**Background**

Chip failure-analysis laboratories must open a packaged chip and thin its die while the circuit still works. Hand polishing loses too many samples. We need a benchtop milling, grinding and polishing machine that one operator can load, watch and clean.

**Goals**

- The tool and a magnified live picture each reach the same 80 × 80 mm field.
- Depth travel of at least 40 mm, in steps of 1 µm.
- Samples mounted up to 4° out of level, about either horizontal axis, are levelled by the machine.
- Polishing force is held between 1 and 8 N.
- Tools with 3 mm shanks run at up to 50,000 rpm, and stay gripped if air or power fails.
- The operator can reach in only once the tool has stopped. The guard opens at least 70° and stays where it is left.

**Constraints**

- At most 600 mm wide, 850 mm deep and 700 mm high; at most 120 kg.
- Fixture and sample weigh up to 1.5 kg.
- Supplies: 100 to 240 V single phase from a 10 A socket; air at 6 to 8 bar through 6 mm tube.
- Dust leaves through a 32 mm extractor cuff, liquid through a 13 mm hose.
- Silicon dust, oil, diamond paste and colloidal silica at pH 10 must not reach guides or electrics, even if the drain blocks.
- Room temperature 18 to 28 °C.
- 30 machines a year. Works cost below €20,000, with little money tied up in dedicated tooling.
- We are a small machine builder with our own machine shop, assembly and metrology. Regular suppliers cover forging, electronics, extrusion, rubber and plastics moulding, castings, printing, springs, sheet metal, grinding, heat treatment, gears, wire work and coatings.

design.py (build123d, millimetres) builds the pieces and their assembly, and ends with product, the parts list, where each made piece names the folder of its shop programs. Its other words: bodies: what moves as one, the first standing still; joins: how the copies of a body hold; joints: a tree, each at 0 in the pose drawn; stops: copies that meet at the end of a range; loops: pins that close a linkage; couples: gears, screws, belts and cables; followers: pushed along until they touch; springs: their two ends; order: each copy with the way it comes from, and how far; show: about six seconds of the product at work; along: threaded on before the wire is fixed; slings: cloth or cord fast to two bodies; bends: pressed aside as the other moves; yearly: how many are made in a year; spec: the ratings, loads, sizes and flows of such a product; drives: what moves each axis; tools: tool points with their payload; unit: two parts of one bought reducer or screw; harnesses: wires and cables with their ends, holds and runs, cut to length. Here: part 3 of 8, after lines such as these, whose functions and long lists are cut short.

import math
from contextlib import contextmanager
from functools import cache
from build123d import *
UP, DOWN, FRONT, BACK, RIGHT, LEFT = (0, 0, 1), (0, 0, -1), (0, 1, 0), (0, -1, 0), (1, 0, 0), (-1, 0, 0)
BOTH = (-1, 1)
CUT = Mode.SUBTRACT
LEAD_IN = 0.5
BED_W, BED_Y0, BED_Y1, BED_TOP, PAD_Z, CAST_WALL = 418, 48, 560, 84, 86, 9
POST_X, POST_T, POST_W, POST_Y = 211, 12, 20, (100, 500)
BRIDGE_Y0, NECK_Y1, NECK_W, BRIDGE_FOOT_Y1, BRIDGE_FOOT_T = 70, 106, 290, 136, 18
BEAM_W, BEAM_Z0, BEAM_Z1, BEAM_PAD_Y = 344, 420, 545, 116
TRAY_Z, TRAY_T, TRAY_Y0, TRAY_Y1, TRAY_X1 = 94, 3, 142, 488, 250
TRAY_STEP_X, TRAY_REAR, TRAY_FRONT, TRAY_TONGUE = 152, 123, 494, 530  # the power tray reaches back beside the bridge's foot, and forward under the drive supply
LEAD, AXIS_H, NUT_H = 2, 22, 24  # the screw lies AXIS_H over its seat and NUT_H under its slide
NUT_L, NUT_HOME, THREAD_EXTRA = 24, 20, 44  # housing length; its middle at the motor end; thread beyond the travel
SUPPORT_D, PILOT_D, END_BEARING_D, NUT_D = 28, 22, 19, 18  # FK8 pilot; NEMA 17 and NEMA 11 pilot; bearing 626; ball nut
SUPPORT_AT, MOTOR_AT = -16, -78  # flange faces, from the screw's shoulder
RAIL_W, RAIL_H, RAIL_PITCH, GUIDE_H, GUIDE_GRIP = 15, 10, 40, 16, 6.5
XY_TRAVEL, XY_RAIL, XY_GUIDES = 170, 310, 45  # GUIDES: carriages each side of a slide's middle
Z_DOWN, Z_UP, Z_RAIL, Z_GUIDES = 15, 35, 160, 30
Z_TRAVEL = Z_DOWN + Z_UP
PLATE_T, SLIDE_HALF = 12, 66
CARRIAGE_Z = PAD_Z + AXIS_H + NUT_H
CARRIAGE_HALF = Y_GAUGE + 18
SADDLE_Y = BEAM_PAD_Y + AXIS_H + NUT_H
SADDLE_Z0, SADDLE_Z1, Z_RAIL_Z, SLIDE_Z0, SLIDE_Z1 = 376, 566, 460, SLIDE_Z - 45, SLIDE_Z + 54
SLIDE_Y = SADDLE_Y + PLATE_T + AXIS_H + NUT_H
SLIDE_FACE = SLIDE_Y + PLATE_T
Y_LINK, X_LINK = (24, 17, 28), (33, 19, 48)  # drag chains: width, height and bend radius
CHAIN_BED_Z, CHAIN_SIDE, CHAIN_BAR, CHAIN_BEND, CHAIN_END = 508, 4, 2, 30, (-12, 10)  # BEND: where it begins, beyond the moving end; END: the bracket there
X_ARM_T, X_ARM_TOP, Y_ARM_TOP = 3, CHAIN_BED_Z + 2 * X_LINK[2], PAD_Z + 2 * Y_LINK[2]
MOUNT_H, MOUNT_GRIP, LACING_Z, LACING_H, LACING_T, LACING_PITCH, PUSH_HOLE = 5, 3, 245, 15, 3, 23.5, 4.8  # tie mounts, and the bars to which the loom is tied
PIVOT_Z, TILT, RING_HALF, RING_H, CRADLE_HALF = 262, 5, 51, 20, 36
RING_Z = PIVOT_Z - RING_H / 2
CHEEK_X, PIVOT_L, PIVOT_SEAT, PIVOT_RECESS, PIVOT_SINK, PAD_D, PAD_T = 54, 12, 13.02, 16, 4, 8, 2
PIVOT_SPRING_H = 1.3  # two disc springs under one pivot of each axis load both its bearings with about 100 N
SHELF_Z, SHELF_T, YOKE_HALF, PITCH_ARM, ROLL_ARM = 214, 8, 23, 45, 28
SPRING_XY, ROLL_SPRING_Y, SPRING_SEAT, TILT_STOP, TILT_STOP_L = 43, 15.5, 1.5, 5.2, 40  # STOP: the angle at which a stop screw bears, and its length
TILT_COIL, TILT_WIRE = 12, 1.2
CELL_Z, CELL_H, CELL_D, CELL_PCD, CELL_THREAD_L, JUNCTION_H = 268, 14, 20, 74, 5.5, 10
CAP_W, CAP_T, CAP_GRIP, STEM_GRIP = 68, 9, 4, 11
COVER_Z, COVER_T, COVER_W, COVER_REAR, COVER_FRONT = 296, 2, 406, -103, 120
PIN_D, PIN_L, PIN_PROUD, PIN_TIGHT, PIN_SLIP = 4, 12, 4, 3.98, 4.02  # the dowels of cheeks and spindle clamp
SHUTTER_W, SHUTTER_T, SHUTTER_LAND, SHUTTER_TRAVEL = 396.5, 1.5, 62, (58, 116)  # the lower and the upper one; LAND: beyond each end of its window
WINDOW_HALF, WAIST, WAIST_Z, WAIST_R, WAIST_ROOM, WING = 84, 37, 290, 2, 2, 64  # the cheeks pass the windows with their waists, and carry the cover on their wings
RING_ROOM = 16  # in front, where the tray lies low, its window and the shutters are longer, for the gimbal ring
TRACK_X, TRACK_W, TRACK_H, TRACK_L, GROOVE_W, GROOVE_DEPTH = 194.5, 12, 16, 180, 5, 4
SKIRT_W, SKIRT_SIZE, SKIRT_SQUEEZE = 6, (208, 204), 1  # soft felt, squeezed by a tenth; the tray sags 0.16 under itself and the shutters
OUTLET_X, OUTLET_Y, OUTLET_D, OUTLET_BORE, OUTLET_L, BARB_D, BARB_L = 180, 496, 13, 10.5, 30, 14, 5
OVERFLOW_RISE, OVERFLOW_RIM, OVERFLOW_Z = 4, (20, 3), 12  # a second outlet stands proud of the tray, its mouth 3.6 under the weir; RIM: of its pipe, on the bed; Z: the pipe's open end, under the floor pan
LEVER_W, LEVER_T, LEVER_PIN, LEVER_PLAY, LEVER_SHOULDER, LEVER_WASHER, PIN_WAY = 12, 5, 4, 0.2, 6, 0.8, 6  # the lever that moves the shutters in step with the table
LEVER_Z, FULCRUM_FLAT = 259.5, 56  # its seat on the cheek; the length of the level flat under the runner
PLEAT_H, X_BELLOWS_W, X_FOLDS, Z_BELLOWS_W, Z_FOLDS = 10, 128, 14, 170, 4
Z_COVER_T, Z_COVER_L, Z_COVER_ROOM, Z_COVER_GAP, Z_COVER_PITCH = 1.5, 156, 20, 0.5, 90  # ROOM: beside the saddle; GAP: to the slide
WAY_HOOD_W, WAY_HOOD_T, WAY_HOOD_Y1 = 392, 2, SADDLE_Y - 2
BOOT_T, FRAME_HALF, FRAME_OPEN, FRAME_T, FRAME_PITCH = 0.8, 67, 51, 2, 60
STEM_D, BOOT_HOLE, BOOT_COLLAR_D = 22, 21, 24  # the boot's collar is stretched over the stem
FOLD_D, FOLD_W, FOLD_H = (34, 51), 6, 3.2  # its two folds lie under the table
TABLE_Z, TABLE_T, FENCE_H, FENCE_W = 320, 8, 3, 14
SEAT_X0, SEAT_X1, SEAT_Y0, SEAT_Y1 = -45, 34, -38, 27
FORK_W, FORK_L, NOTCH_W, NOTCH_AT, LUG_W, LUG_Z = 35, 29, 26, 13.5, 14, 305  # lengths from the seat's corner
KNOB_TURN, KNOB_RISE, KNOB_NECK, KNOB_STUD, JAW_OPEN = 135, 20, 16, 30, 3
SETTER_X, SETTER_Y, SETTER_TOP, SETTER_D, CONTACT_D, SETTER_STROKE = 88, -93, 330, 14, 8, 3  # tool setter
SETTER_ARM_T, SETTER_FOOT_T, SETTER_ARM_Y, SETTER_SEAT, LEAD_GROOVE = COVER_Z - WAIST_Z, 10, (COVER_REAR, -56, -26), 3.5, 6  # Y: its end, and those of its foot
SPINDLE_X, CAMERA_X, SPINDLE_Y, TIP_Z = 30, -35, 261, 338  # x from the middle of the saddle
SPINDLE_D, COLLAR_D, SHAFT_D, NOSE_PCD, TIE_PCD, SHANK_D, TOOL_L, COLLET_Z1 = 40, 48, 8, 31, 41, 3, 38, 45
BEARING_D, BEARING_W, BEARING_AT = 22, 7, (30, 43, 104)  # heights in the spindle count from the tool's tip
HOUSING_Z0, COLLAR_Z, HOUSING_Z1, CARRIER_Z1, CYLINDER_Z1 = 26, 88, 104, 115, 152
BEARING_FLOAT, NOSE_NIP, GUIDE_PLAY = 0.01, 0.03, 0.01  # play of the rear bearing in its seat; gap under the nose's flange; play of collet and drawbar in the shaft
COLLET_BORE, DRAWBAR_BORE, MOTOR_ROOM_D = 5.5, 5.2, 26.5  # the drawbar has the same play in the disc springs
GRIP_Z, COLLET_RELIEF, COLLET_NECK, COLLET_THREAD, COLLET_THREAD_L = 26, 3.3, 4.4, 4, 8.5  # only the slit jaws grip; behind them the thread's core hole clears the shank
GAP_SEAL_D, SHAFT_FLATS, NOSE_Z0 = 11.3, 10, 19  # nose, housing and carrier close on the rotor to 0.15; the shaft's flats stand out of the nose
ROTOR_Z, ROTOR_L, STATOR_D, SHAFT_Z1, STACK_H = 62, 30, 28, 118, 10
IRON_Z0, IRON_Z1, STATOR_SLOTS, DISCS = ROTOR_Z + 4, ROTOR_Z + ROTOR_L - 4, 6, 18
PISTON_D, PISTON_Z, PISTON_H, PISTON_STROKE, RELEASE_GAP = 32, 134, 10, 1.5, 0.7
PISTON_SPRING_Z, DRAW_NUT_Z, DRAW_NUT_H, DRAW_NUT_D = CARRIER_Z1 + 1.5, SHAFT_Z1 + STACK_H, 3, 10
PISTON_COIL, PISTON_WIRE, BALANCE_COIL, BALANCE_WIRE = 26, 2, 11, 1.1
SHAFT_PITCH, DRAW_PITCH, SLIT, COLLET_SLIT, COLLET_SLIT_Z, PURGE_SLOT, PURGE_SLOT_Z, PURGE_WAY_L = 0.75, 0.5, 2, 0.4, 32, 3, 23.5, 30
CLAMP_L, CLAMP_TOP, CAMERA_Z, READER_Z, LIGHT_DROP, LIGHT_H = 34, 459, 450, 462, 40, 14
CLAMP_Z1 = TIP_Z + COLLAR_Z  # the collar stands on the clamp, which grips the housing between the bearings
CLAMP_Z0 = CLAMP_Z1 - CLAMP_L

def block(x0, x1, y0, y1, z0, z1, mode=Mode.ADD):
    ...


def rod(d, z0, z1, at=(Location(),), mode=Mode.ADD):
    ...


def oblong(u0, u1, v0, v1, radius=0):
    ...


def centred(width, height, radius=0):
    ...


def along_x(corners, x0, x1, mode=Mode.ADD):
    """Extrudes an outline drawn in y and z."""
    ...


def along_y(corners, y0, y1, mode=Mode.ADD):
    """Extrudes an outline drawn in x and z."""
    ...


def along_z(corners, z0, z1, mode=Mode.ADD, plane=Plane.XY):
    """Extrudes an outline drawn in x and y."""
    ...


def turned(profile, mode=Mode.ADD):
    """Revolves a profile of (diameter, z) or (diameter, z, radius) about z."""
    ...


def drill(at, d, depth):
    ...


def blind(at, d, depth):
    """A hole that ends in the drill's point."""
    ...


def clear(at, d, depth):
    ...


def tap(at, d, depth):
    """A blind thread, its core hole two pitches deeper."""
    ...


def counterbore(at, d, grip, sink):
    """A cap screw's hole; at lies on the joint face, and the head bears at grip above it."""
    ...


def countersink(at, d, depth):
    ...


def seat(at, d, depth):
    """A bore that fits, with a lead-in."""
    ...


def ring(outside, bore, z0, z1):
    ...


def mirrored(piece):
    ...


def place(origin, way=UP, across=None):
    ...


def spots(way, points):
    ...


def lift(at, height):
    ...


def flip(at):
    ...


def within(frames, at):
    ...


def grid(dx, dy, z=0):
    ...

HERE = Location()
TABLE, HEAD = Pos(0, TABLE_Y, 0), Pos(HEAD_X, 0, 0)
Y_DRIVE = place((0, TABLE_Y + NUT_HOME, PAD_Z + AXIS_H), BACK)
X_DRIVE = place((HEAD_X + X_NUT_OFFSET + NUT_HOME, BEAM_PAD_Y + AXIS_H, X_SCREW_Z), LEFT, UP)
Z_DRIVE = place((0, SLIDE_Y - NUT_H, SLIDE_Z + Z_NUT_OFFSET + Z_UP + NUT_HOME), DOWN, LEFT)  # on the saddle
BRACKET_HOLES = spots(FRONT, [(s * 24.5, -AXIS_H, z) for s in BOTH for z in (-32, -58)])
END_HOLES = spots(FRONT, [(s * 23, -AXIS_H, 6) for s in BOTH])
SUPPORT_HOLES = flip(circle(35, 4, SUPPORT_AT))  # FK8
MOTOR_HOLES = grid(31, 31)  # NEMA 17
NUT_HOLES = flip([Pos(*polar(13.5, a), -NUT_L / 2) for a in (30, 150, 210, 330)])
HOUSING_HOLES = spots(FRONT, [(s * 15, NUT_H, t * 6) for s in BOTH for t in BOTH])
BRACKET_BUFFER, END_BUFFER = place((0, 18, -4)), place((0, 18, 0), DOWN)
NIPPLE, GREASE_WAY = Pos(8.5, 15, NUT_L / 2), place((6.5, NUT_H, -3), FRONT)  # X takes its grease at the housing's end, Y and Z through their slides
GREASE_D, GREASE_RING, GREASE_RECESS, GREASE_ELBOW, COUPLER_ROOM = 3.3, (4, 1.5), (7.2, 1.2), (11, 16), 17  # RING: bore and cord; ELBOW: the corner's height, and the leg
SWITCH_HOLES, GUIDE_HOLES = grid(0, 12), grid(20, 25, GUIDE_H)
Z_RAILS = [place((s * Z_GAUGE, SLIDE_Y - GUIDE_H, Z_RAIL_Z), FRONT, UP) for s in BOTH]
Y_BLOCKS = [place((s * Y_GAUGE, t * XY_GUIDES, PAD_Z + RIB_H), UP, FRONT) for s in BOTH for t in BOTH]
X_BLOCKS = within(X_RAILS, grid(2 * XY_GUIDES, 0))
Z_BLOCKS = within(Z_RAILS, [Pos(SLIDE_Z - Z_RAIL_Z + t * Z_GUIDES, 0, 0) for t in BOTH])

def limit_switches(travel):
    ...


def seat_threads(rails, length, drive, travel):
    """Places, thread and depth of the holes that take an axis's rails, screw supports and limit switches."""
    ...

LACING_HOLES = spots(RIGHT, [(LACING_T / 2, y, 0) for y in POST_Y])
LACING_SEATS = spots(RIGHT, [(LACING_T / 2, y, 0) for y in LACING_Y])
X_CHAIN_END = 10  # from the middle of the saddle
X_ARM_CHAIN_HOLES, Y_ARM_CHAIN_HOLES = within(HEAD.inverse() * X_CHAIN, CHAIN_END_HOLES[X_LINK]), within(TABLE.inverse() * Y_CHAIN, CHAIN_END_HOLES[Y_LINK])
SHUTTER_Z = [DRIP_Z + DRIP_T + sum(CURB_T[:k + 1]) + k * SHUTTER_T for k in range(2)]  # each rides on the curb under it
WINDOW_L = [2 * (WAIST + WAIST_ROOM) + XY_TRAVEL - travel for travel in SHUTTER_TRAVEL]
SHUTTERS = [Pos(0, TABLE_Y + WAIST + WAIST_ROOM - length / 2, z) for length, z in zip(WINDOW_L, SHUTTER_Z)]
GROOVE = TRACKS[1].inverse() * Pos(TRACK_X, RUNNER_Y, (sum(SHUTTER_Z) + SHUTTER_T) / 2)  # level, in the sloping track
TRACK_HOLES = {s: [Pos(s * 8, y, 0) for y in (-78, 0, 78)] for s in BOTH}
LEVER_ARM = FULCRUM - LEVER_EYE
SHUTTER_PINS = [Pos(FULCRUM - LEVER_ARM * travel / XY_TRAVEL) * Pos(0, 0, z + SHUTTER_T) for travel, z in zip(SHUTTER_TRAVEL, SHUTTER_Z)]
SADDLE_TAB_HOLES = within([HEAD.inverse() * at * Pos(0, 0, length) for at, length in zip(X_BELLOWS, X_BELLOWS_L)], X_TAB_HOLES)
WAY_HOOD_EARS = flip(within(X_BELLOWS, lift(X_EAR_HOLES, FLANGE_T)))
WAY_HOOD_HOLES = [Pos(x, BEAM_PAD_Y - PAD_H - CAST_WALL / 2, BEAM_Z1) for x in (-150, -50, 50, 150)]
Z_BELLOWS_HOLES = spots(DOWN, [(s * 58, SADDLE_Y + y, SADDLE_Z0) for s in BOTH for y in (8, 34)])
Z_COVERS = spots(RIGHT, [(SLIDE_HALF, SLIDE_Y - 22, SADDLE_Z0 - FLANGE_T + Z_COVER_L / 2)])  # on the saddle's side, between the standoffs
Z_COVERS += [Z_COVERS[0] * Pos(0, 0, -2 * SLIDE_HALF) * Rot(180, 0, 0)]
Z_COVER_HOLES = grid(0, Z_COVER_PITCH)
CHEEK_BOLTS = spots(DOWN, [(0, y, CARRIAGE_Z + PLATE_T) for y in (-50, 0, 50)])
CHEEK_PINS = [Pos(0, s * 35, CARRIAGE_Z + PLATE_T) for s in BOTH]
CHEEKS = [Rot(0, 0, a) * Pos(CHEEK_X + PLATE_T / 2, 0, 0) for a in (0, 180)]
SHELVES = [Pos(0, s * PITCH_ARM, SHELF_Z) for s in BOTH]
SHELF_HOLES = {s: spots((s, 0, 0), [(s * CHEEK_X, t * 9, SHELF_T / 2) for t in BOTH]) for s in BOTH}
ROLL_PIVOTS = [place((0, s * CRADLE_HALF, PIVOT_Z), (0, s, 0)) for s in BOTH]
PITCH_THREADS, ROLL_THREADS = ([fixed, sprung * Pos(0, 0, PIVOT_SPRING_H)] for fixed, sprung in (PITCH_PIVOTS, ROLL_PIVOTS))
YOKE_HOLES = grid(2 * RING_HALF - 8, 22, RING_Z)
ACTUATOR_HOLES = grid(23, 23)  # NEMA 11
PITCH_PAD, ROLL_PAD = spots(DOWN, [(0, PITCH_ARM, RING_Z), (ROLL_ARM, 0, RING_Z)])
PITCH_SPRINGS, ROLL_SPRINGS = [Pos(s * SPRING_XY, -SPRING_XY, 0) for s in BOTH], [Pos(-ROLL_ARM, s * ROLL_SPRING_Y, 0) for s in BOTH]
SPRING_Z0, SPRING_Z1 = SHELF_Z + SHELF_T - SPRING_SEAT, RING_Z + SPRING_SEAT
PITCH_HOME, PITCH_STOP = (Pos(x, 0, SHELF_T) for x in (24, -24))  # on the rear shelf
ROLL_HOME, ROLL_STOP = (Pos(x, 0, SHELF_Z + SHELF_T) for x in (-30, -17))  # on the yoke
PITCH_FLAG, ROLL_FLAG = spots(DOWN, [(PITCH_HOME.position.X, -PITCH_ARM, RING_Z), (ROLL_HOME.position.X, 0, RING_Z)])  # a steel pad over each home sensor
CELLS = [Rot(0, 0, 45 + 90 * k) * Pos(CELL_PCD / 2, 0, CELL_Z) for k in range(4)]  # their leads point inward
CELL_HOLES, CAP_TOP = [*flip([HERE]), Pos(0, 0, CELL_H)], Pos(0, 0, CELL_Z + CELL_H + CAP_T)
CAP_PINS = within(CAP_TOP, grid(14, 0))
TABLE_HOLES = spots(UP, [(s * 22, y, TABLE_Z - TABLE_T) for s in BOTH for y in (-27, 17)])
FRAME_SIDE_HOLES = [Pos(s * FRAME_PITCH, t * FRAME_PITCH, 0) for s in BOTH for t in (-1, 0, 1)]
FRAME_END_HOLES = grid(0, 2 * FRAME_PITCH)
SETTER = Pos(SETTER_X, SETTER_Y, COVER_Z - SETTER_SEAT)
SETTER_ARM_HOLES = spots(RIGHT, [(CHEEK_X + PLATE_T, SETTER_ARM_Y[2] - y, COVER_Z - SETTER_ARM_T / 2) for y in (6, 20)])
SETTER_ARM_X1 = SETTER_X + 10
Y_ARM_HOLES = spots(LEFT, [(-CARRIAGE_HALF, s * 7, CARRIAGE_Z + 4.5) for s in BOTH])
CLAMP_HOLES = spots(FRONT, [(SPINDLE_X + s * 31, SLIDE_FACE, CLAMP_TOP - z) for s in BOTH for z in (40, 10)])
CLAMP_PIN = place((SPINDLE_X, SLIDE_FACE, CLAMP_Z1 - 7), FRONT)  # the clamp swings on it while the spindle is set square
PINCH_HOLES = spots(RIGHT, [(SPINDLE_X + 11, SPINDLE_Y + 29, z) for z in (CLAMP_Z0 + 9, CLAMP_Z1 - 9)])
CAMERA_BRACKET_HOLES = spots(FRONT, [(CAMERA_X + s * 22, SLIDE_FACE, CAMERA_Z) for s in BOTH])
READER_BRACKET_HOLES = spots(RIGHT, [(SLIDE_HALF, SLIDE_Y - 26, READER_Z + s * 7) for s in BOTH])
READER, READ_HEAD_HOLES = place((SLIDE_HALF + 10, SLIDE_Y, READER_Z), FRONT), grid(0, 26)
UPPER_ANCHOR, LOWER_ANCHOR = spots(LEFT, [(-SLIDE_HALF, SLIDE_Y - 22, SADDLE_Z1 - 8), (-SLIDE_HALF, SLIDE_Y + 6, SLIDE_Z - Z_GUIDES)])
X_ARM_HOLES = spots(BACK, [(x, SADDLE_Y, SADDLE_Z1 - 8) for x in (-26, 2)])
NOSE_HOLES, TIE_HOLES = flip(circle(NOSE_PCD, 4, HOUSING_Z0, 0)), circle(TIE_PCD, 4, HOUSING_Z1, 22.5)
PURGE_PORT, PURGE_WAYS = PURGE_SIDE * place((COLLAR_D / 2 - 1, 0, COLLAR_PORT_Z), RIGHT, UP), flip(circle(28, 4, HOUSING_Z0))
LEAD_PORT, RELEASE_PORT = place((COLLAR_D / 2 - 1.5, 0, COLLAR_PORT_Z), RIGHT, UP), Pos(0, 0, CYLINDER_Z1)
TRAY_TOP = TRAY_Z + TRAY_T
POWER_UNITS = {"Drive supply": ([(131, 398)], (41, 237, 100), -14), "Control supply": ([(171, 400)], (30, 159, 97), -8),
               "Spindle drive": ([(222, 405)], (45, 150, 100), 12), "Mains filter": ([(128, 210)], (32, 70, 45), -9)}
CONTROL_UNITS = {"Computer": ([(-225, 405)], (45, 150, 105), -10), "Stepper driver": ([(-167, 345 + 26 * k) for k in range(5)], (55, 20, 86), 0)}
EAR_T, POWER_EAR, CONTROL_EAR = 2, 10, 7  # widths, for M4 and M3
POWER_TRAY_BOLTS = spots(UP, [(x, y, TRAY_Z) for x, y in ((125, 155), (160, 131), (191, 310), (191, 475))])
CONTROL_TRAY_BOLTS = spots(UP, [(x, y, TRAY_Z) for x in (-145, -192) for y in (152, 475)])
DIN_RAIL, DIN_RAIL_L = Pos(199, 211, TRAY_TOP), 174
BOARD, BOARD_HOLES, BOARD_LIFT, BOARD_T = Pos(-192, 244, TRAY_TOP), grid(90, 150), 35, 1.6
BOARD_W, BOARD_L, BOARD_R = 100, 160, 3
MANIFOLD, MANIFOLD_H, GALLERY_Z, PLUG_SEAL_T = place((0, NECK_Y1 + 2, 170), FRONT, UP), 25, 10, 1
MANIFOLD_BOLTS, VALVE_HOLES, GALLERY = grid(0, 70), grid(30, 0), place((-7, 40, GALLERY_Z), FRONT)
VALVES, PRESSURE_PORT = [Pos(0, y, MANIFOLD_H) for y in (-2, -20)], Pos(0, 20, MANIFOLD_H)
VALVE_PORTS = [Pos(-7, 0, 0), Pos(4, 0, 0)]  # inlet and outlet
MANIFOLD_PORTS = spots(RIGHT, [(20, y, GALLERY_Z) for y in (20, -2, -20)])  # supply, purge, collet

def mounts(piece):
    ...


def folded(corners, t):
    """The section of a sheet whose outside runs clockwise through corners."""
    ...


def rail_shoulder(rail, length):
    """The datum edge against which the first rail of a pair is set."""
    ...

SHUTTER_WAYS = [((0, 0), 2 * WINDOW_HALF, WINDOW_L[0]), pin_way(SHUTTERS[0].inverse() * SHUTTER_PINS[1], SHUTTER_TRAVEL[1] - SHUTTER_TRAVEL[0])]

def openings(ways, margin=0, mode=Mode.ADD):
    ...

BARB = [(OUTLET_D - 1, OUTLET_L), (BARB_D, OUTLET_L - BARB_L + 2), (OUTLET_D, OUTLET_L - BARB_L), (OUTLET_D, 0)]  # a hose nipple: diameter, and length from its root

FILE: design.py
def make_overflow_pipe():
    """Bonded into the bed; if the drain blocks, it leads the tray's overflow out through the floor pan"""
    (d, h), foot = OVERFLOW_RIM, OVERFLOW_Z - BED_TOP - OVERFLOW_RIM[1]
    return make_turned([(OUTLET_BORE, foot), (OUTLET_BORE, OUTLET_L), *BARB, (d, 0), (d, -h), (OUTLET_D, -h), (OUTLET_D, foot)])


def shutter(number):
    """A sliding plate of the Y way cover, counted from the lowest; it rides on the curb under its window, and the tracks guide its edges."""
    pins = within(SHUTTERS[number].inverse(), SHUTTER_PINS)
    with BuildPart() as plate:
        with BuildSketch():
            with Locations((0, RING_ROOM / 2)):
                RectangleRounded(SHUTTER_W, WINDOW_L[number] + 2 * SHUTTER_LAND + RING_ROOM, 3)
            RectangleRounded(2 * WINDOW_HALF, WINDOW_L[number], 6, mode=CUT)
        extrude(amount=SHUTTER_T)
        drill([pins[number]], LEVER_PIN, SHUTTER_T)
    return plate.part


def make_lower_shutter():
    with BuildPart() as plate:
        add(shutter(0))
        with BuildSketch():
            openings(SHUTTER_WAYS[1:])
        extrude(amount=SHUTTER_T, mode=CUT)
    return plate.part


def make_upper_shutter():
    return shutter(1)


def make_shutter_track():
    with BuildPart() as track:
        block(0, TRACK_W, -TRACK_L / 2, TRACK_L / 2, 0, TRACK_H)
        with Locations(GROOVE):
            Box(2 * GROOVE_DEPTH, 2 * TRACK_L, GROOVE_W, mode=CUT)
        countersink(lift(TRACK_HOLES[1], TRACK_H), 3, TRACK_H)
    return track.part


def make_left_shutter_track():
    return mirrored(make_shutter_track())


def make_shutter_lever():
    """Its origin is the eye; the upper shutter's pin comes nearest to it at mid travel."""
    near, far = math.floor(abs(LEVER_ARM.X) * (1 - SHUTTER_TRAVEL[1] / XY_TRAVEL)) - 8, math.ceil(LEVER_ARM.length) + 1
    with BuildPart() as lever:
        with BuildSketch():
            SlotCenterPoint((far / 2, 0), (far, 0), LEVER_W)
            SlotCenterPoint(((near + far) / 2, 0), (far, 0), LEVER_PIN + LEVER_PLAY, mode=CUT)
        extrude(amount=LEVER_T)
        drill([Pos(0, 0, LEVER_T)], LEVER_PIN + LEVER_PLAY / 2, LEVER_T)
    return lever.part


def make_way_hood():
    """Roofs the X ways and closes their ends, to which the bellows are screwed."""
    half, top, low = WAY_HOOD_W / 2, BEAM_Z1 + WAY_HOOD_T, BEAM_Z0 - 2
    with BuildPart() as hood:
        along_y(folded([(-half, low), (-half, top, 2 * WAY_HOOD_T), (half, top, 2 * WAY_HOOD_T), (half, low)], WAY_HOOD_T), NECK_Y1 - 2, WAY_HOOD_Y1)
        clear(flip(WAY_HOOD_HOLES), 3, WAY_HOOD_T)
        drill(WAY_HOOD_EARS, 4, WAY_HOOD_T)
    return hood.part


def make_z_way_cover():
    """A channel on each side of the saddle; with the slide and its bellows they box in the Z rails, the screw and the scale."""
    y, web = Z_COVERS[0].position.Y, Z_COVER_ROOM + Z_COVER_T
    rear, front = SADDLE_Y + PLEAT_H + Z_COVER_GAP - y, SLIDE_FACE + Z_COVER_GAP + Z_COVER_T - y
    with BuildPart() as cover:
        along_y(folded([(rear, Z_COVER_GAP), (rear, web, 2 * Z_COVER_T), (front, web, 2 * Z_COVER_T), (front, Z_COVER_GAP)], Z_COVER_T), -Z_COVER_L / 2, Z_COVER_L / 2)
        clear(lift(Z_COVER_HOLES, web), 3, Z_COVER_T)
    return cover.part


def make_lacing_bar():
    with BuildPart() as bar:
        block(-LACING_T / 2, LACING_T / 2, POST_Y[0] - POST_W / 2, POST_Y[1] + POST_W / 2, -LACING_H / 2, LACING_H / 2)
        clear(LACING_HOLES, 4, LACING_T)
        drill(LACING_SEATS, PUSH_HOLE, LACING_T)
    return bar.part


def ear_width(name):
    return POWER_EAR if name in POWER_UNITS else CONTROL_EAR


def ears(name):
    _, (x, y, _), aside = (POWER_UNITS | CONTROL_UNITS)[name]
    return [Pos(aside, s * (y + ear_width(name)) / 2) if y > x else Pos(s * (x + ear_width(name)) / 2, aside) for s in BOTH]


def unit_holes(units):
    return [hole for name, (places, _, _) in units.items() for hole in within([Pos(x, y, TRAY_TOP) for x, y in places], ears(name))]


def make_power_tray():
    x0, x1 = CARRIAGE_HALF + 8, TRAY_STEP_X
    corners = [(x0, TRAY_Y0), (x1, TRAY_Y0), (x1, TRAY_REAR), (TRAY_X1, TRAY_REAR), (TRAY_X1, TRAY_FRONT), (x1, TRAY_FRONT), (x1, TRAY_TONGUE), (x0, TRAY_TONGUE)]
    with BuildPart() as tray:
        along_z([(x, y, 4) for x, y in corners], TRAY_Z, TRAY_TOP)
        along_z(oblong(POST_X - 3, POST_X + POST_T + 3, TRAY_Y1, TRAY_TONGUE, 2), TRAY_Z, TRAY_TOP, CUT)
        clear(flip(POWER_TRAY_BOLTS), 5, TRAY_T)
        drill(unit_holes(POWER_UNITS) + within(DIN_RAIL, grid(0, DIN_RAIL_L - 12)), 4, TRAY_T)
    return tray.part


def make_control_tray():
    with BuildPart() as tray:
        along_z(oblong(-TRAY_X1, -CARRIAGE_HALF - Y_LINK[0] - 5, TRAY_Y0, TRAY_Y1, 4), TRAY_Z, TRAY_TOP)
        clear(flip(CONTROL_TRAY_BOLTS), 5, TRAY_T)
        drill(unit_holes(CONTROL_UNITS) + within(BOARD, BOARD_HOLES), 3, TRAY_T)
    return tray.part


def make_motion_board():
    with BuildPart() as board:
        along_z(oblong(-BOARD_W / 2, BOARD_W / 2, -BOARD_L / 2, BOARD_L / 2, BOARD_R), 0, BOARD_T)
        drill(lift(BOARD_HOLES, BOARD_T), 3.2, BOARD_T)
    return board.part


def make_air_manifold():
    """One gallery feeds the pressure switch and both valves; each valve returns into its own outlet."""
    with BuildPart() as manifold:
        block(-20, 20, -40, 40, 0, MANIFOLD_H)
        clear(lift(MANIFOLD_BOLTS, MANIFOLD_H), 4, MANIFOLD_H)
        blind([GALLERY], 5, 62)
        drill([GALLERY], 6, 8)  # M6, for its plug
        tap(MANIFOLD_PORTS + [PRESSURE_PORT], 5, 6)
        drill(MANIFOLD_PORTS[:1], 3.3, 27)
        blind(MANIFOLD_PORTS[1:], 3.3, 18)
        drill(within(VALVES, VALVE_PORTS) + [PRESSURE_PORT], 2.4, MANIFOLD_H - GALLERY_Z)
        tap(within(VALVES, VALVE_HOLES), 3, 6)
    return manifold.part


# ---------------------------------------------------------------- slides and their drives
DRIVE_SECTION = [(-29, -AXIS_H), (-29, -10), (-22, -10), (-22, 22), (22, 22), (22, -10), (29, -10), (29, -AXIS_H)]


def make_motor_bracket():
    with BuildPart() as bracket:
        along_z(DRIVE_SECTION, MOTOR_AT, -4)
        block(-29, 29, -10, 22, MOTOR_AT + 8, SUPPORT_AT, CUT)
        along_y(oblong(-20.5, 20.5, MOTOR_AT + 8, SUPPORT_AT, 2.25), -AXIS_H, -10, CUT)
        seat([Pos(0, 0, -4)], SUPPORT_D, 12)
        drill([Pos(0, 0, MOTOR_AT + 8)], PILOT_D, 8)
        clear(lift(MOTOR_HOLES, MOTOR_AT + 8), 3, 8)
        drill(SUPPORT_HOLES, 3, 12)
        clear(lift(BRACKET_HOLES, 12), 4, 12)
        tap([BRACKET_BUFFER], 3, 7.5)
    return bracket.part


def make_end_block():
    with BuildPart() as end:
        along_z([(-29, -AXIS_H), (-29, -10), (-15, -10, 3.5), (-15, 22), (15, 22), (15, -10, 3.5), (29, -10), (29, -AXIS_H)], 0, 12)
        block(-29, 29, -10, 12, 6, 12, CUT)  # way in for the circlip
        seat(flip([HERE]), END_BEARING_D, 12)  # the bearing floats in it
        clear(lift(END_HOLES, 12), 4, 12)
        tap([END_BUFFER], 3, 7.5)
    return end.part


def make_nut_housing():
    with BuildPart() as housing:
        block(-20, 20, -14, NUT_H, -NUT_L / 2, NUT_L / 2)
        seat(flip([Pos(0, 0, -NUT_L / 2)]), NUT_D, NUT_L)
        tap([NIPPLE], 6, 7.5)
        drill([NIPPLE], GREASE_D, NUT_L / 2 - GREASE_WAY.position.Z + 3)
        drill([GREASE_WAY], GREASE_D, NUT_H - 3)  # leads to the nut's groove
        drill([GREASE_WAY], *GREASE_RECESS)  # an O-ring seals it against the slide
        tap(NUT_HOLES + HOUSING_HOLES, 4, 10)
    return housing.part


def slide_holes(blocks, housing, thickness):
    counterbore(within(blocks, GUIDE_HOLES), 3, GUIDE_GRIP, thickness - GUIDE_GRIP)
    counterbore(within(housing, HOUSING_HOLES), 4, 7.5, thickness - 7.5)


Y_HOUSING, X_HOUSING = TABLE.inverse() * Y_DRIVE * Pos(0, 0, NUT_HOME), HEAD.inverse() * X_DRIVE * Pos(0, 0, NUT_HOME)
Z_HOUSING = Z_DRIVE * Pos(0, 0, NUT_HOME + Z_UP)
Y_GREASE, Z_GREASE = (housing * GREASE_WAY * Pos(0, 0, PLATE_T) for housing in (Y_HOUSING, Z_HOUSING))  # the Z nipple faces the guard, between camera and spindle
CHEEK_GREASE = place((PLATE_T / 2, 53, 206), RIGHT, DOWN)  # with the table under the spindle, the Y nipple faces the hatch over the supplies


def grease_port(at):
    tap([at], 6, 7)
    drill([at], GREASE_D, PLATE_T)


def coupler_room():
    """Lets a grease gun's coupler onto the Z nipple."""
    rod(COUPLER_ROOM, 0, SPINDLE_Y - SLIDE_FACE, [Z_GREASE], CUT)


def make_y_carriage():
    with BuildPart() as carriage:
        along_z(oblong(-CARRIAGE_HALF, CARRIAGE_HALF, -SLIDE_HALF, SLIDE_HALF, 3), CARRIAGE_Z, CARRIAGE_Z + PLATE_T)
        slide_holes(Y_BLOCKS, Y_HOUSING, PLATE_T)
        grease_port(Y_GREASE)
        counterbore(within(CHEEKS, CHEEK_BOLTS), 5, 6, PLATE_T - 6)
        drill(within(CHEEKS, CHEEK_PINS), PIN_TIGHT, PLATE_T)
        tap(Y_ARM_HOLES + mounts("Y carriage"), 3, 8)
    return carriage.part

def make_saddle():
    """Rides on the X rails; a channel whose two ribs carry the Z rails."""
    top = SLIDE_Y - GUIDE_H
    with BuildPart() as saddle:
        block(-SLIDE_HALF, SLIDE_HALF, SADDLE_Y, top, SADDLE_Z0, SADDLE_Z1)
        block(-30, 30, SADDLE_Y + PLATE_T, top, SADDLE_Z0, SADDLE_Z1, CUT)
        rail_shoulder(Z_RAILS[1], Z_RAIL)
        slide_holes(X_BLOCKS, X_HOUSING, top + 3 - SADDLE_Y)
        for thread in seat_threads(Z_RAILS, Z_RAIL, Z_DRIVE, Z_TRAVEL):
            tap(*thread)
        tap(READER_BRACKET_HOLES + X_ARM_HOLES + [UPPER_ANCHOR], 4, 10.5)
        tap(SADDLE_TAB_HOLES + Z_BELLOWS_HOLES, 4, 7.5)
        tap(mounts("Saddle") + within(Z_COVERS, Z_COVER_HOLES), 3, 7)
        drill([place((SLIDE_HALF, switch.position.Y + 3.5, switch.position.Z), RIGHT) for switch in within(Z_DRIVE, limit_switches(Z_TRAVEL))], 5.5, SLIDE_HALF - 30)  # the switches' leads
    return saddle.part


def make_z_slide():
    with BuildPart() as slide:
        along_y(oblong(-SLIDE_HALF, SLIDE_HALF, SLIDE_Z0, SLIDE_Z1), SLIDE_Y, SLIDE_FACE)
        slide_holes(Z_BLOCKS, Z_HOUSING, PLATE_T)
        grease_port(Z_GREASE)
        drill(CLAMP_HOLES, 5, PLATE_T)
        drill([CLAMP_PIN], PIN_TIGHT, PLATE_T)
        drill(CAMERA_BRACKET_HOLES, 4, PLATE_T)
        tap([LOWER_ANCHOR], 4, 10)
    return slide.part


def make_x_chain_arm():
    """Reaches from the saddle over the beam to the drag chain; the head's lines are tied to it."""
    with BuildPart() as arm:
        along_x(folded([(BRIDGE_Y0, X_ARM_TOP), (SADDLE_Y, X_ARM_TOP, 2 * X_ARM_T), (SADDLE_Y, SADDLE_Z1 - 16)], X_ARM_T), -70, X_CHAIN_END + CHAIN_END[1])
        along_z([(X_CHAIN_END + CHAIN_END[1], BRIDGE_Y0, 3), (X_CHAIN_END + CHAIN_END[1], SADDLE_Y), (-56, SADDLE_Y), (-56, 112, 5), (-70, 112, 5), (-70, BRIDGE_Y0, 5)], SADDLE_Z0, X_ARM_TOP, Mode.INTERSECT)
        clear(flip(X_ARM_HOLES), 4, X_ARM_T)
        drill(mounts("X chain arm") + X_ARM_CHAIN_HOLES, 3, X_ARM_T)
    return arm.part


def make_y_chain_arm():
    with BuildPart() as arm:
        block(-CARRIAGE_HALF - Y_LINK[0], -CARRIAGE_HALF, -32, 12, CARRIAGE_Z, Y_ARM_TOP)
        drill(mounts("Y chain arm") + Y_ARM_CHAIN_HOLES, 3, Y_ARM_TOP - CARRIAGE_Z)
        clear(flip(Y_ARM_HOLES), 3, Y_LINK[0])
    return arm.part


def make_read_head_bracket():
    with BuildPart() as bracket:
        block(SLIDE_HALF, SLIDE_HALF + 16, SLIDE_Y - 34, SLIDE_Y, READER_Z - 18, READER_Z + 18)
        counterbore(READER_BRACKET_HOLES, 4, 11.5, 4.5)
        tap(within(READER, READ_HEAD_HOLES), 3, 9)
    return bracket.part


BALANCE_ENDS = [(HEAD * anchor * Pos(0, 0, 10)).position for anchor in (LOWER_ANCHOR, UPPER_ANCHOR)]
BALANCE_WAY = (BALANCE_ENDS[1] - BALANCE_ENDS[0]).normalized()
BALANCE_L = (BALANCE_ENDS[1] - BALANCE_ENDS[0]).length - 4


def make_balance_spring():
    """Hooked on both anchors; it carries part of the head's weight."""
    return ring(BALANCE_COIL, BALANCE_COIL - 2 * BALANCE_WIRE, 0, BALANCE_L)


# ---------------------------------------------------------------- tilt stage
def pivot_seat(at):
    """Through seat of a flanged F686 bearing, set in retaining compound; at lies on the outer face of a 12 mm wall."""
    drill(at, PIVOT_RECESS, PIVOT_SINK)
    drill(at, PIVOT_SEAT, PLATE_T)


def actuator_seat(at):
    seat(flip([at]), PILOT_D, SHELF_T)
    clear(flip(within(at, ACTUATOR_HOLES)), 2.5, SHELF_T)


def make_cheek():
    with BuildPart() as cheek:
        block(-PLATE_T / 2, PLATE_T / 2, -SLIDE_HALF, SLIDE_HALF, CARRIAGE_Z + PLATE_T, COVER_Z)
        along_x(oblong(-40, 40, CARRIAGE_Z + 32, SHELF_Z - 10, 10), -PLATE_T / 2, PLATE_T / 2, CUT)
        for s in BOTH:
            along_x([(s * SLIDE_HALF, LEVER_Z), (s * WAIST, LEVER_Z, 8), (s * WAIST, WAIST_Z, WAIST_R), (s * WING, WAIST_Z), (s * WING, COVER_Z), (s * SLIDE_HALF, COVER_Z)], -PLATE_T / 2, PLATE_T / 2, CUT)
        pivot_seat([place((PLATE_T / 2, 0, PIVOT_Z), RIGHT)])
        clear(within(Pos(PLATE_T / 2 - CHEEK_X, 0, 0), within(SHELVES, SHELF_HOLES[1])), 4, PLATE_T)
        tap(CHEEK_BOLTS, 5, 12)
        tap([Pos(0, 0, COVER_Z)], 3, 9)
        drill(grid(0, 2 * FRAME_PITCH, COVER_Z), 3, COVER_Z - WAIST_Z)
        tap(grid(0, 2 * FRAME_PITCH, LEVER_Z), 3, 9)
        blind(flip(CHEEK_PINS), PIN_SLIP, PIN_PROUD + 1)
        drill(within(CHEEKS[0].inverse(), SETTER_ARM_HOLES), 3, PLATE_T)
        tap(mounts("Cheek"), 3, 7)
        drill([CHEEK_GREASE], 6, PLATE_T)
    return cheek.part


def make_shelf():
    """Ties the cheeks; the front one carries the pitch actuator, the rear one its springs, stop screw and home sensor."""
    with BuildPart() as shelf:
        block(-CHEEK_X, CHEEK_X, -16, 16, 0, SHELF_T)
        actuator_seat(HERE)
        drill(within(Pos(0, PITCH_ARM, SHELF_T), PITCH_SPRINGS), TILT_COIL + 0.2, SPRING_SEAT)
        drill([PITCH_STOP], 4, SHELF_T)
        clear([PITCH_HOME], 5, SHELF_T)
        tap(SHELF_HOLES[-1] + SHELF_HOLES[1], 4, 10)
    return shelf.part


def make_gimbal_ring():
    inner = RING_HALF - PLATE_T
    with BuildPart() as gimbal:
        along_z(oblong(-RING_HALF, RING_HALF + PIVOT_SPRING_H, -RING_HALF, RING_HALF, 6), RING_Z, RING_Z + RING_H)
        along_z(oblong(-inner, inner, -inner, inner, 6), RING_Z, RING_Z + RING_H, CUT)
        drill(PITCH_THREADS, 5, PLATE_T + PIVOT_SPRING_H)
        pivot_seat(lift(ROLL_PIVOTS, RING_HALF - CRADLE_HALF))
        clear(flip(YOKE_HOLES), 4, RING_H)
        drill([PITCH_PAD, PITCH_FLAG], PAD_D + 0.1, PAD_T)
        drill(flip(lift(PITCH_SPRINGS, RING_Z)), TILT_COIL + 0.2, SPRING_SEAT)
    return gimbal.part


def make_yoke():
    """Hangs under the gimbal ring with the roll actuator, its springs, stop screw and home sensor."""
    inner, top = RING_HALF - 8, SHELF_Z + SHELF_T
    with BuildPart() as yoke:
        block(-RING_HALF, RING_HALF, -YOKE_HALF, YOKE_HALF, SHELF_Z, RING_Z)
        block(-inner, inner, -YOKE_HALF, YOKE_HALF, top, RING_Z, CUT)
        actuator_seat(Pos(ROLL_ARM, 0, SHELF_Z))
        drill(lift(ROLL_SPRINGS, top), TILT_COIL + 0.2, SPRING_SEAT)
        seat([Pos(0, 0, top)], 12, SHELF_T)  # the load cells' cable
        clear([ROLL_HOME], 5, SHELF_T)
        drill([ROLL_STOP], 4, SHELF_T)
        tap(YOKE_HOLES, 4, 12)
    return yoke.part


def make_cradle():
    with BuildPart() as cradle:
        along_z(oblong(-CRADLE_HALF, CRADLE_HALF, -CRADLE_HALF, CRADLE_HALF + PIVOT_SPRING_H, 6), RING_Z, CELL_Z)
        tap(ROLL_THREADS, 5, 10)
        clear(CELLS, 4, CELL_Z - RING_Z)
        drill([ROLL_PAD, ROLL_FLAG], PAD_D + 0.1, PAD_T)
        drill(flip(lift(ROLL_SPRINGS, RING_Z)), TILT_COIL + 0.2, SPRING_SEAT)
        drill([Pos(0, 0, CELL_Z)], 12, CELL_Z - RING_Z)  # the load cells' cable
    return cradle.part


def make_thrust_pad():
    with BuildPart() as pad:
        rod(PAD_D, -PAD_T, 0)
    return pad.part


def make_tilt_spring():
    return ring(TILT_COIL, TILT_COIL - 2 * TILT_WIRE, 0, SPRING_Z1 - SPRING_Z0)


def make_cell_cap():
    """Bridges the four load cells, which take the table's moments as push and pull; their signals add up to the tool's force wherever it stands."""
    with BuildPart() as cap:
        along_z(centred(CAP_W, CAP_W, 8), -CAP_T, 0, plane=Plane(CAP_TOP))
        counterbore(lift(CELLS, CELL_H), 4, CAP_GRIP, CAP_T - CAP_GRIP)
        drill(CAP_PINS, PIN_TIGHT, CAP_T)
        drill([CAP_TOP], 6, CAP_T)
    return cap.part


def make_table_stem():
    """Two dowels square it on the load cells' cap."""
    top = TABLE_Z - TABLE_T
    with BuildPart() as stem:
        rod(STEM_D, CELL_Z + CELL_H + CAP_T, top)
        along_z(oblong(-28, 28, -33, 23, 5), top - 6, top)
        counterbore([CAP_TOP], 6, STEM_GRIP, 12)
        drill(flip(CAP_PINS), PIN_SLIP, PIN_PROUD + 1)
        drill(TABLE_HOLES, 4, 6)
    return stem.part


# ---------------------------------------------------------------- table and its cover
CORNER = Pos(SEAT_X0, SEAT_Y1, 0) * Rot(0, 0, KNOB_TURN)  # x runs out along the seat's diagonal
KNOB = CORNER * Pos(NOTCH_AT, 0, TABLE_Z + FENCE_H) * Rot(0, 90 - KNOB_RISE, 0) * Pos(5.5, 0, 0)  # z along the clamp screw, from the jaw's slanted face
JAW_PINS = within(CORNER, spots(RIGHT, [(-8, s * 8, TABLE_Z - TABLE_T / 2) for s in BOTH]))  # they reach out to the knob's seat, so that its thrust cannot cock the jaw
JAW_PIN_D, JAW_PIN_IN, JAW_PIN_L, JAW_HOLE = 5, 9, 30, 6.6
KNOB_HOLE = KNOB * Pos(-0.5, 0, 0)  # set off, to leave the stud room as the jaw opens
CROSS_ARM, CROSS_W, CROSS_DEPTH = 4, 1, 0.2


def make_table():
    """The lapped seat for a fixture, whose skirt hangs over two edges; a lug under their corner takes the clamp screw."""
    with BuildPart() as table:
        along_z([(SEAT_X0, SEAT_Y0, 1), (SEAT_X1, SEAT_Y0, 4), (SEAT_X1, SEAT_Y1, 1), (SEAT_X0, SEAT_Y1, 7)], TABLE_Z - TABLE_T, TABLE_Z)
        along_z([(SEAT_X0, SEAT_Y1 - LUG_W, 1), (SEAT_X0 + LUG_W, SEAT_Y1, 1), (SEAT_X0, SEAT_Y1, 7)], LUG_Z, TABLE_Z)
        drill([KNOB], 5, KNOB_STUD + 1.5)
        rod(JAW_PIN_D - 0.02, -JAW_PIN_IN, 3, JAW_PINS, CUT)
        counterbore(TABLE_HOLES, 4, 3.5, TABLE_T - 3.5)
        with BuildSketch(Plane.XY.offset(TABLE_Z)):  # the cross on which camera and tool are centred
            for turn in (0, 90):
                SlotCenterToCenter(2 * CROSS_ARM, CROSS_W, rotation=turn)
        extrude(amount=-CROSS_DEPTH, mode=CUT)
    return table.part


def jaw_blank():
    x0, y1 = SEAT_X0 - FENCE_W, SEAT_Y1 + FENCE_W
    root = FENCE_W * math.sqrt(2) - FORK_W / 2
    prong = [(root, FORK_W / 2, 4), (FORK_L, FORK_W / 2, 3), (FORK_L, NOTCH_W / 2, 0), (NOTCH_AT + 5, NOTCH_W / 2, 0)]
    fork = [(*tuple((CORNER * Pos(u, s * v, 0)).position)[:2], r) for s in BOTH for u, v, r in prong[::-s]]
    with BuildPart() as blank:
        along_z([(SEAT_X0, SEAT_Y0), (SEAT_X0, SEAT_Y1, 6), (SEAT_X1, SEAT_Y1), (SEAT_X1, y1, 4), *fork, (x0, SEAT_Y0, 4)], TABLE_Z - TABLE_T, TABLE_Z + FENCE_H)
        along_z(oblong(-8, FORK_L, -2.6, 2.6), TABLE_Z - TABLE_T, TABLE_Z - 3.5, CUT, Plane(CORNER))  # room for the stud
    return blank.part


def make_table_jaw():
    """Slides on two pins along the seat's diagonal; the knob, in its fork, draws it in and down on the fixture's skirt."""
    with BuildPart() as jaw:
        add(jaw_blank())
        along_z(oblong(-12, 12, -NOTCH_W / 2, NOTCH_W / 2), 0, 10, CUT, Plane(KNOB))
        drill([KNOB_HOLE], JAW_HOLE, KNOB_STUD)
        rod(JAW_PIN_D + 0.03, -3, JAW_PIN_L - JAW_PIN_IN + 0.5, JAW_PINS, CUT)
    return jaw.part


def make_boot_frame():
    with BuildPart() as frame:
        along_z(oblong(-FRAME_HALF, FRAME_HALF, -FRAME_HALF, FRAME_HALF, 6), 0, FRAME_T)
        along_z(oblong(-FRAME_OPEN, FRAME_OPEN, -FRAME_OPEN, FRAME_OPEN, 1), 0, FRAME_T, CUT)
        countersink(lift(FRAME_SIDE_HOLES + FRAME_END_HOLES, FRAME_T), 3, FRAME_T)
    return frame.part


def make_boot():
    """Soft nitrile; its folds let the stem swing 3 mm aside for about 2 N."""
    def skin(t):
        flank = [(FOLD_W - 2 * t, -t, 0.5 + t), (FOLD_W - 2 * t, FOLD_H - t, 2.5 - t)]
        return [(d + s * width, z, radius) for d in FOLD_D for s in BOTH for width, z, radius in flank[::-s]] + [(2 * FRAME_OPEN, -t)]

    with BuildPart() as boot:
        along_z(centred(2 * FRAME_HALF, 2 * FRAME_HALF, 6), -BOOT_T, 0)
        drill([HERE], 2 * FRAME_OPEN, BOOT_T)
        turned([(BOOT_HOLE, -BOOT_T), (BOOT_HOLE, 2), (BOOT_COLLAR_D, 2), (BOOT_COLLAR_D, 0, 0.5), *skin(0), *skin(BOOT_T)[::-1]])
        clear(FRAME_SIDE_HOLES + FRAME_END_HOLES, 3, BOOT_T)
    return boot.part


def make_table_cover():
    with BuildPart() as cover:
        along_z(oblong(-COVER_W / 2, COVER_W / 2, COVER_REAR, COVER_FRONT, 2), COVER_Z, COVER_Z + COVER_T)
        along_z(oblong(-FRAME_OPEN, FRAME_OPEN, -FRAME_OPEN, FRAME_OPEN, 4), COVER_Z, COVER_Z + COVER_T, CUT)
        clear(lift(FRAME_SIDE_HOLES, COVER_Z + COVER_T), 3, COVER_T)
        drill(lift(FRAME_END_HOLES, COVER_Z + COVER_T), 3, COVER_T)
        drill(lift([SETTER], SETTER_SEAT + COVER_T), SETTER_D + 1, COVER_T)
    return cover.part


FELT_Z = SHUTTER_Z[1] + SHUTTER_T - SKIRT_SQUEEZE


def make_cover_skirt():
    """Soft felt, glued under the table cover and pressed on the upper shutter round its curb; the setter arm and its wiper close the gap"""
    width, length = SKIRT_SIZE
    with BuildPart() as skirt:
        with BuildSketch(Plane.XY.offset(FELT_Z)):
            RectangleRounded(width, length, 3)
            Rectangle(width - 2 * SKIRT_W, length - 2 * SKIRT_W, mode=CUT)
        extrude(amount=COVER_Z - FELT_Z)
        block(CHEEK_X + PLATE_T, SETTER_ARM_X1, COVER_REAR, 0, FELT_Z, COVER_Z, CUT)
    return skirt.part


def make_arm_wiper():
    with BuildPart() as wiper:
        block(CHEEK_X + PLATE_T, SETTER_ARM_X1, -SKIRT_SIZE[1] / 2, SKIRT_W - SKIRT_SIZE[1] / 2, FELT_Z, WAIST_Z)
    return wiper.part


def make_setter_arm():
    """Carries the tool setter from the right cheek, over the shutters; the cover closes the groove of its lead"""
    x0, (y0, y1, y2) = CHEEK_X + PLATE_T, SETTER_ARM_Y
    with BuildPart() as arm:
        along_z([(x0, y0), (SETTER_ARM_X1, y0), (SETTER_ARM_X1, y1), (x0 + SETTER_FOOT_T, y1, 5.5), (x0 + SETTER_FOOT_T, y2), (x0, y2)], WAIST_Z, COVER_Z)
        rod(SETTER_D + 0.1, 0, SETTER_SEAT, [SETTER], CUT)
        block(SETTER_X - LEAD_GROOVE / 2, SETTER_X + LEAD_GROOVE / 2, SETTER_Y, y1, COVER_Z - SETTER_SEAT, COVER_Z, CUT)
        countersink([place((SETTER_X, SETTER_Y, WAIST_Z), DOWN)], 3, SETTER_ARM_T)
        clear(flip(SETTER_ARM_HOLES), 3, SETTER_FOOT_T)
    return arm.part


# ---------------------------------------------------------------- spindle and camera
def make_spindle_clamp():
    """A slit ring round the motor, on a flange that reaches up behind the spindle's collar."""
    x, y = SPINDLE_X, SPINDLE_Y
    half = [(36, SLIDE_FACE), (36, SLIDE_FACE + 10), (25.5, SLIDE_FACE + 10), (25.5, y + 10), (11, y + 22.5, 8.5), (11, y + 35)]
    with BuildPart() as clamp:
        along_z([(x + u, *rest) for u, *rest in half] + [(x - u, *rest) for u, *rest in half[::-1]], CLAMP_Z0, CLAMP_Z1)
        block(x - 36, x + 36, SLIDE_FACE, SLIDE_FACE + 10, CLAMP_Z1, CLAMP_TOP)
        rod(COLLAR_D + 1, CLAMP_Z1, CLAMP_TOP, [Pos(x, y)], CUT)
        seat([Pos(x, y, CLAMP_Z1)], SPINDLE_D, CLAMP_L)
        block(x - SLIT / 2, x + SLIT / 2, y, y + 35, CLAMP_Z0, CLAMP_Z1, CUT)
        clear(PINCH_HOLES, 5, 11)
        drill(PINCH_HOLES, 5, 22)
        clear(flip(CLAMP_HOLES), 5, 10)
        blind(flip([CLAMP_PIN]), PIN_SLIP, PIN_PROUD + 1)
        coupler_room()
    return clamp.part


def stepped(*steps, breaks=(LEAD_IN, LEAD_IN)):
    """A profile from its lowest z through steps of (diameter, z at which it ends), its two ends chamfered; a bore's breaks are negative."""
    z, *rest = steps
    points = [point for (d, z1), z0 in zip(rest, [z] + [end for _, end in rest]) for point in ((d, z0), (d, z1))]
    (d0, z0), (d1, z1), (a, b) = points[0], points[-1], breaks
    return [(d0 - 2 * a, z0)] * bool(a) + [(d0, z0 + abs(a)), *points[1:-1], (d1, z1 - abs(b))] + [(d1 - 2 * b, z1)] * bool(b)


# Turned pieces: the outside and the bore, each as (diameter, z) from the tool's end
FRONT_SEAT_Z, REAR_SEAT_Z, PISTON_TOP = BEARING_AT[1] + BEARING_W, BEARING_AT[2] - 1, PISTON_Z + PISTON_H
STATOR_BORE, MOUTHS = STATOR_D + 0.04, (-LEAD_IN, -LEAD_IN)
HOUSING = (stepped(HOUSING_Z0, (SPINDLE_D, COLLAR_Z), (COLLAR_D, HOUSING_Z1)),
           stepped(HOUSING_Z0, (BEARING_D, FRONT_SEAT_Z), (19, FRONT_SEAT_Z + 0.5), (GAP_SEAL_D, FRONT_SEAT_Z + 3), (MOTOR_ROOM_D, IRON_Z0), (STATOR_BORE, HOUSING_Z1), breaks=MOUTHS))
NOSE = ([(21.5, NOSE_Z0), (23, 20), *stepped(20, (SPINDLE_D, HOUSING_Z0 - NOSE_NIP), (BEARING_D - 0.05, BEARING_AT[0]), breaks=(LEAD_IN, 0.3))],
        stepped(NOSE_Z0, (GAP_SEAL_D, 28), (19, BEARING_AT[0]), breaks=(0, 0)))
SHAFT = stepped(16, (11, BEARING_AT[0]), (SHAFT_D, SHAFT_Z1)), [(7.5, 16), *stepped(24, (COLLET_BORE, COLLET_Z1 + 2), (5.3, SHAFT_Z1 - 50), (DRAWBAR_BORE, SHAFT_Z1), breaks=(0, 0))]
COLLET = ([(7.5, 15), (7.5, 16), (5.45, 24.2), (COLLET_NECK, GRIP_Z), (COLLET_NECK, COLLET_SLIT_Z), (COLLET_BORE - GUIDE_PLAY, 34), (COLLET_BORE - GUIDE_PLAY, COLLET_Z1)],
          [(SHANK_D - 0.02, 15), (SHANK_D - 0.02, GRIP_Z - 0.1), *stepped(GRIP_Z, (COLLET_RELIEF, COLLET_Z1 - COLLET_THREAD_L), (COLLET_THREAD, COLLET_Z1), breaks=(0, 0))])
DRAWBAR = stepped(TOOL_L, (COLLET_THREAD, COLLET_Z1 - 1.2), (3, COLLET_Z1), (DRAWBAR_BORE - GUIDE_PLAY, DRAW_NUT_Z), (3.3, DRAW_NUT_Z + 0.9), (4, DRAW_NUT_Z + DRAW_NUT_H), breaks=(0.3, 0.3))
INNER_SPACER, OUTER_SPACER = [(*size, BEARING_AT[0] + BEARING_W, BEARING_AT[1]) for size in ((11, SHAFT_D + 0.02), (BEARING_D - 0.04, 19))]
ROTOR_SLEEVE = 11, SHAFT_D + 0.02, 0, BEARING_AT[2] - ROTOR_Z - ROTOR_L
CARRIER = (stepped(HOUSING_Z1 - 4, (STATOR_BORE - 0.01, HOUSING_Z1), (COLLAR_D, CARRIER_Z1)),
           stepped(HOUSING_Z1 - 4, (GAP_SEAL_D, REAR_SEAT_Z), (BEARING_D + BEARING_FLOAT, CARRIER_Z1), breaks=(0, -LEAD_IN)))
STOP_Z0, STOP_Z1, STOP_FLANGE_D = BEARING_AT[2] + BEARING_W + 0.5, PISTON_Z - PISTON_STROKE, 35  # the flange centres the cylinder
PISTON_STOP = stepped(STOP_Z0, (BEARING_D - 0.05, CARRIER_Z1), (STOP_FLANGE_D - 0.05, PISTON_SPRING_Z), (21, STOP_Z1), breaks=(0.3, 0.3)), [(17, STOP_Z0), (17, STOP_Z1)]
CYLINDER = (stepped(CARRIER_Z1, (COLLAR_D, CYLINDER_Z1)),
            [(STOP_FLANGE_D, CARRIER_Z1), (STOP_FLANGE_D, PISTON_SPRING_Z), (PISTON_D + 1, PISTON_SPRING_Z), *stepped(PISTON_SPRING_Z + 1.5, (PISTON_D, PISTON_TOP), (5, CYLINDER_Z1), breaks=(0, 0))])
PISTON = stepped(DRAW_NUT_Z + DRAW_NUT_H + RELEASE_GAP, (8, PISTON_Z), (PISTON_D - 0.1, PISTON_TOP))
SEAL_GROOVE, PISTON_RECESS = (29.35, PISTON_Z + 4, PISTON_TOP - 4), (25, PISTON_TOP - 1)  # the greased ring is squeezed 12%


def hollow(outside, bore):
    turned(outside + bore[::-1])


def make_spindle_housing():
    """50 l/min of air enter by the collar, cool the motor through its flutes and its gap, and go down four drilled ways to purge the nose.
    The ways lose 0.01 bar, so the front bearings, sealed and behind a gap seal, stand in even pressure."""
    with BuildPart() as housing:
        hollow(*HOUSING)
        tap(NOSE_HOLES + TIE_HOLES, 3, 9)
        rod(12, 0, 2, [PURGE_PORT], CUT)
        rod(14, 0, 2, [LEAD_PORT], CUT)
        drill([PURGE_PORT], 5, 10)
        drill([LEAD_PORT], 8, 10)
        blind(PURGE_WAYS, PURGE_SLOT, PURGE_WAY_L)
    return housing.part
